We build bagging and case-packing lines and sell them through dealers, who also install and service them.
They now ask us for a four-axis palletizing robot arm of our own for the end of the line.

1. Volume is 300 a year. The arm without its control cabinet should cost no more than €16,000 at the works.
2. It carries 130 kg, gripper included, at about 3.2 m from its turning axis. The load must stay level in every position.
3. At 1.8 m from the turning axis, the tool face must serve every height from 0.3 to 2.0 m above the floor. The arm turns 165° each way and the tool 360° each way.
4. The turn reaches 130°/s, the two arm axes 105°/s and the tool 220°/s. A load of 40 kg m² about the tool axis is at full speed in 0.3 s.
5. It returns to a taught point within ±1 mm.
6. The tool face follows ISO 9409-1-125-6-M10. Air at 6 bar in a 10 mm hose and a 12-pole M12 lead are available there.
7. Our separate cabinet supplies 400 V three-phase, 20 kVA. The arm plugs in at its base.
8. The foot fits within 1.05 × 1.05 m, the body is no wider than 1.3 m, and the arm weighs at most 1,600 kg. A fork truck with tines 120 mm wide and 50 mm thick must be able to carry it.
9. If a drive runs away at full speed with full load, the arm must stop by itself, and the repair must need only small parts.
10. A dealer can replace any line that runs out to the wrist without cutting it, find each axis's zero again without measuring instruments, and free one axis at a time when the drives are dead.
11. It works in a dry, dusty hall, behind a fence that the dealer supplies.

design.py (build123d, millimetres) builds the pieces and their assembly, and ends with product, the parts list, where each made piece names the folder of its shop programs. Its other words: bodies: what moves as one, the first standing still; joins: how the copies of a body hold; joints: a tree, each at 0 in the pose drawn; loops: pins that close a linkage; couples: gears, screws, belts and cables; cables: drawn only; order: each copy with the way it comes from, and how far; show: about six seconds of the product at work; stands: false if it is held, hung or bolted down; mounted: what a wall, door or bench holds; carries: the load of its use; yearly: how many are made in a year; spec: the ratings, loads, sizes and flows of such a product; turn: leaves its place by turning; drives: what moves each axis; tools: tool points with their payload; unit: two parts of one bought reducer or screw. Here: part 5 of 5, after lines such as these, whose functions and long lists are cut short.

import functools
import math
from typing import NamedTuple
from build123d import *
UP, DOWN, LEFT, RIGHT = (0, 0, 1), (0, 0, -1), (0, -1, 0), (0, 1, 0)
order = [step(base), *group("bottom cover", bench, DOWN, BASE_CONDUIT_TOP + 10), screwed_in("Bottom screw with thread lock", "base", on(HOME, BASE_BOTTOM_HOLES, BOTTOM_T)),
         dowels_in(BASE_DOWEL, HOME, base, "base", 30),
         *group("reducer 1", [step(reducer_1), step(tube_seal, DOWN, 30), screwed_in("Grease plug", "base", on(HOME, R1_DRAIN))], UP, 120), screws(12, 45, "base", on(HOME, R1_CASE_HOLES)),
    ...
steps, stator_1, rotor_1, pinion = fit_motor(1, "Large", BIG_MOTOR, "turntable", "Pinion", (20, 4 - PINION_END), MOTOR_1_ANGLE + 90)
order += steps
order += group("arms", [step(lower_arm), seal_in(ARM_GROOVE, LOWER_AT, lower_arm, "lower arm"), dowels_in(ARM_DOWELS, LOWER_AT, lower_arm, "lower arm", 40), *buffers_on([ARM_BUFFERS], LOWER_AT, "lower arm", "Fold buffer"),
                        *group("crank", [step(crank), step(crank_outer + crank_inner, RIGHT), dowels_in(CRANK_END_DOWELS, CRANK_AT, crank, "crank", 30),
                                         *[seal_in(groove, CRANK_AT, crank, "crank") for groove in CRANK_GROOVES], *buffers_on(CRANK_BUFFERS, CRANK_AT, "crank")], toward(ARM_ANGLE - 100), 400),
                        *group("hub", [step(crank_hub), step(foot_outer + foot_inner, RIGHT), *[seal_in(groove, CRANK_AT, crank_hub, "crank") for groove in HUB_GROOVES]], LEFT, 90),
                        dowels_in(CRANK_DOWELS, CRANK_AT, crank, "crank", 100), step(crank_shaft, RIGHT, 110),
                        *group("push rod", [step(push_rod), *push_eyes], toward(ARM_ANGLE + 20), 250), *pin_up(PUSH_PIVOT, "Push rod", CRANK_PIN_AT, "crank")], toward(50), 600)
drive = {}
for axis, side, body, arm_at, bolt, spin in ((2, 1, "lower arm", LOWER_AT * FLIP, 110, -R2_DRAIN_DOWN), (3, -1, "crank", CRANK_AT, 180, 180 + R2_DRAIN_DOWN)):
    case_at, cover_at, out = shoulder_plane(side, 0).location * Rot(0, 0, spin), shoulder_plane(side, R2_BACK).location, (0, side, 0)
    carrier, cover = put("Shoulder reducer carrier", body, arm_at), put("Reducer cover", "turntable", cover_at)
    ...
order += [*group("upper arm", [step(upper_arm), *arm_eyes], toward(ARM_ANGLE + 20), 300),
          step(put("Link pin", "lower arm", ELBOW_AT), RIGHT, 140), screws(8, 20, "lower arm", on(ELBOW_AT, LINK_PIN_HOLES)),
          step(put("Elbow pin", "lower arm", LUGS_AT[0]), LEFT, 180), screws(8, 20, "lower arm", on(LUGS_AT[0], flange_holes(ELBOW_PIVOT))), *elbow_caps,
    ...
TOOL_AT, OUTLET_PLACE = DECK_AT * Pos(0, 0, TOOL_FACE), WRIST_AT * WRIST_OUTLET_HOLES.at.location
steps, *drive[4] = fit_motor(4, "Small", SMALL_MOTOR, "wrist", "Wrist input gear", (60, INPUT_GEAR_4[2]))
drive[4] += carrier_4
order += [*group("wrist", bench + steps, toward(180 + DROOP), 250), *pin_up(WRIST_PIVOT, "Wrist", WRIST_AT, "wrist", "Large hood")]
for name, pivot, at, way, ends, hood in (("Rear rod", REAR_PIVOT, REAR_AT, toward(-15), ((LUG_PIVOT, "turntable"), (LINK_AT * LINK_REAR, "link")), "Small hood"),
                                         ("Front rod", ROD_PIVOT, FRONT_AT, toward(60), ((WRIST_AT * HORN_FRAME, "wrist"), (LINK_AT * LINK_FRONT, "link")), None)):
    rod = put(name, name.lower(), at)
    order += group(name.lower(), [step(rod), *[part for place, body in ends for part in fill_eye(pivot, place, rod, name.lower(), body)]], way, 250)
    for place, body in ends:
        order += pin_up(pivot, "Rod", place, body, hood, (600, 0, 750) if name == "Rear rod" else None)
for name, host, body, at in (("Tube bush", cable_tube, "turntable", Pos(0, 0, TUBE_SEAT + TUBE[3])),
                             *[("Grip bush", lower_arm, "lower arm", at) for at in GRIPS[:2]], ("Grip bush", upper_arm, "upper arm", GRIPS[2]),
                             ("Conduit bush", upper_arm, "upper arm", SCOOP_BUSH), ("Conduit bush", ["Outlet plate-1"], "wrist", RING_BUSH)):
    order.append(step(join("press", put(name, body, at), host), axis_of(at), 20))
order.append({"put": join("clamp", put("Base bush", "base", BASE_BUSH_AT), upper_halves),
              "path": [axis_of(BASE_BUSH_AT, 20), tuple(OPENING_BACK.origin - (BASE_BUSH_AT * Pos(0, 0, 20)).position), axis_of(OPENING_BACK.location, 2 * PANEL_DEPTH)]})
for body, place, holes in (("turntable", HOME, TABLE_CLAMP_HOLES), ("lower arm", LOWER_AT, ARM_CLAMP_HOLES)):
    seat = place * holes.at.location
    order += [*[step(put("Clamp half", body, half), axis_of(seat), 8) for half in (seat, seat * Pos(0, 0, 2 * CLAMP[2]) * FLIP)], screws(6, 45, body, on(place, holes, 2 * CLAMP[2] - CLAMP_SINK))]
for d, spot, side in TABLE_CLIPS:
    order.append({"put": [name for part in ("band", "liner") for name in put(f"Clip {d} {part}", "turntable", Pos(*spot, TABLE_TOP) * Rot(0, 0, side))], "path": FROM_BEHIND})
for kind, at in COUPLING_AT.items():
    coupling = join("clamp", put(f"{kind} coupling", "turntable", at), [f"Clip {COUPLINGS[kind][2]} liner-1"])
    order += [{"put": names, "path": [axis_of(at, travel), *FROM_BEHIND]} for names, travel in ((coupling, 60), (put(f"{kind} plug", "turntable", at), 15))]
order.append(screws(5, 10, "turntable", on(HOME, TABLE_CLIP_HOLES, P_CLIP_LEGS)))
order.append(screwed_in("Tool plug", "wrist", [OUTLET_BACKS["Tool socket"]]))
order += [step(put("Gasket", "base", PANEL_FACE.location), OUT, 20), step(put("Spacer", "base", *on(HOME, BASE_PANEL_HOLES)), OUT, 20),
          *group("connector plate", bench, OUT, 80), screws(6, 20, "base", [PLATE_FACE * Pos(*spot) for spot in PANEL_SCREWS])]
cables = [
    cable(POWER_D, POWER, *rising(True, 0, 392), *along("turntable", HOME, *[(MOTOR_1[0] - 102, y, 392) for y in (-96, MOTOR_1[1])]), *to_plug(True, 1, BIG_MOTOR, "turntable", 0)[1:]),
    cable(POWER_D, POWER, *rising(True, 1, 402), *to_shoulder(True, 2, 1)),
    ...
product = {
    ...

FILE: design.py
    # Weight and payload ask at most 5,300 N m of the shoulder (41 N m at its motor, with a reducer of 80%) and 2,050 of the crank.
    # Rated torques are the reducers' mean for 6,000 hours (axis 4: its motor's); peaks are the drivers' current limits. The brakes hold 11,700.
    # Above half speed the drivers hold each motor to 15 kW, so the peak is for starting and braking; the full load rises at full speed with 12 kW.
    # The controller holds the joint draw of all drives to the cabinet's 20 kVA, and stretches a move that would need more.
    "drives": [
        {"joint": "turn", "by": [stator_1, rotor_1], "rated": 3920, "peak": 7800, "speed": 130, "brake": True},
        {"joint": "shoulder", "by": drive[2][:2], "rated": 5390, "peak": 11000, "speed": 105, "brake": True},
        {"joint": "crank", "by": drive[3][:2], "rated": 5390, "peak": 11000, "speed": 105, "brake": True},
        {"joint": "flange", "by": drive[4][:2], "rated": 390, "peak": 1000, "speed": 220, "brake": True}],
    "tools": [{"on": "Tool flange-1", "at": tuple(TOOL_AT.position), "payload_kg": 130}],
    "cables": cables,
    "order": order,
    "show": [{"move": {"shoulder": 62, "crank": 22}, "seconds": 1.2}, {"move": {"shoulder": 25, "crank": -22}, "seconds": 0.9}, {"move": {"turn": 100, "flange": -190}, "seconds": 1.2},
             {"move": {"shoulder": 75, "crank": 15}, "seconds": 1.1}, {"move": {"shoulder": 25, "crank": -15}, "seconds": 0.8}, {"move": {"turn": 0, "flange": 0, "shoulder": 0, "crank": 0}, "seconds": 1.2}],
    "stands": False,
    "mounted": ["Base-1"],
    "carries": [{"on": ["Tool flange-1"], "newtons": 1275}],
    "spec": {"grams": 1310000,
             "volts": 400, "watts": 20000, "mates": [["Tool flange-1", "PCD 125"]],
             "loads": [{"on": "Tool flange-1", "newtons": 2550, "way": DOWN, "at": tuple(TOOL_AT.position)}]},  # the payload, lifted at 1 g
}
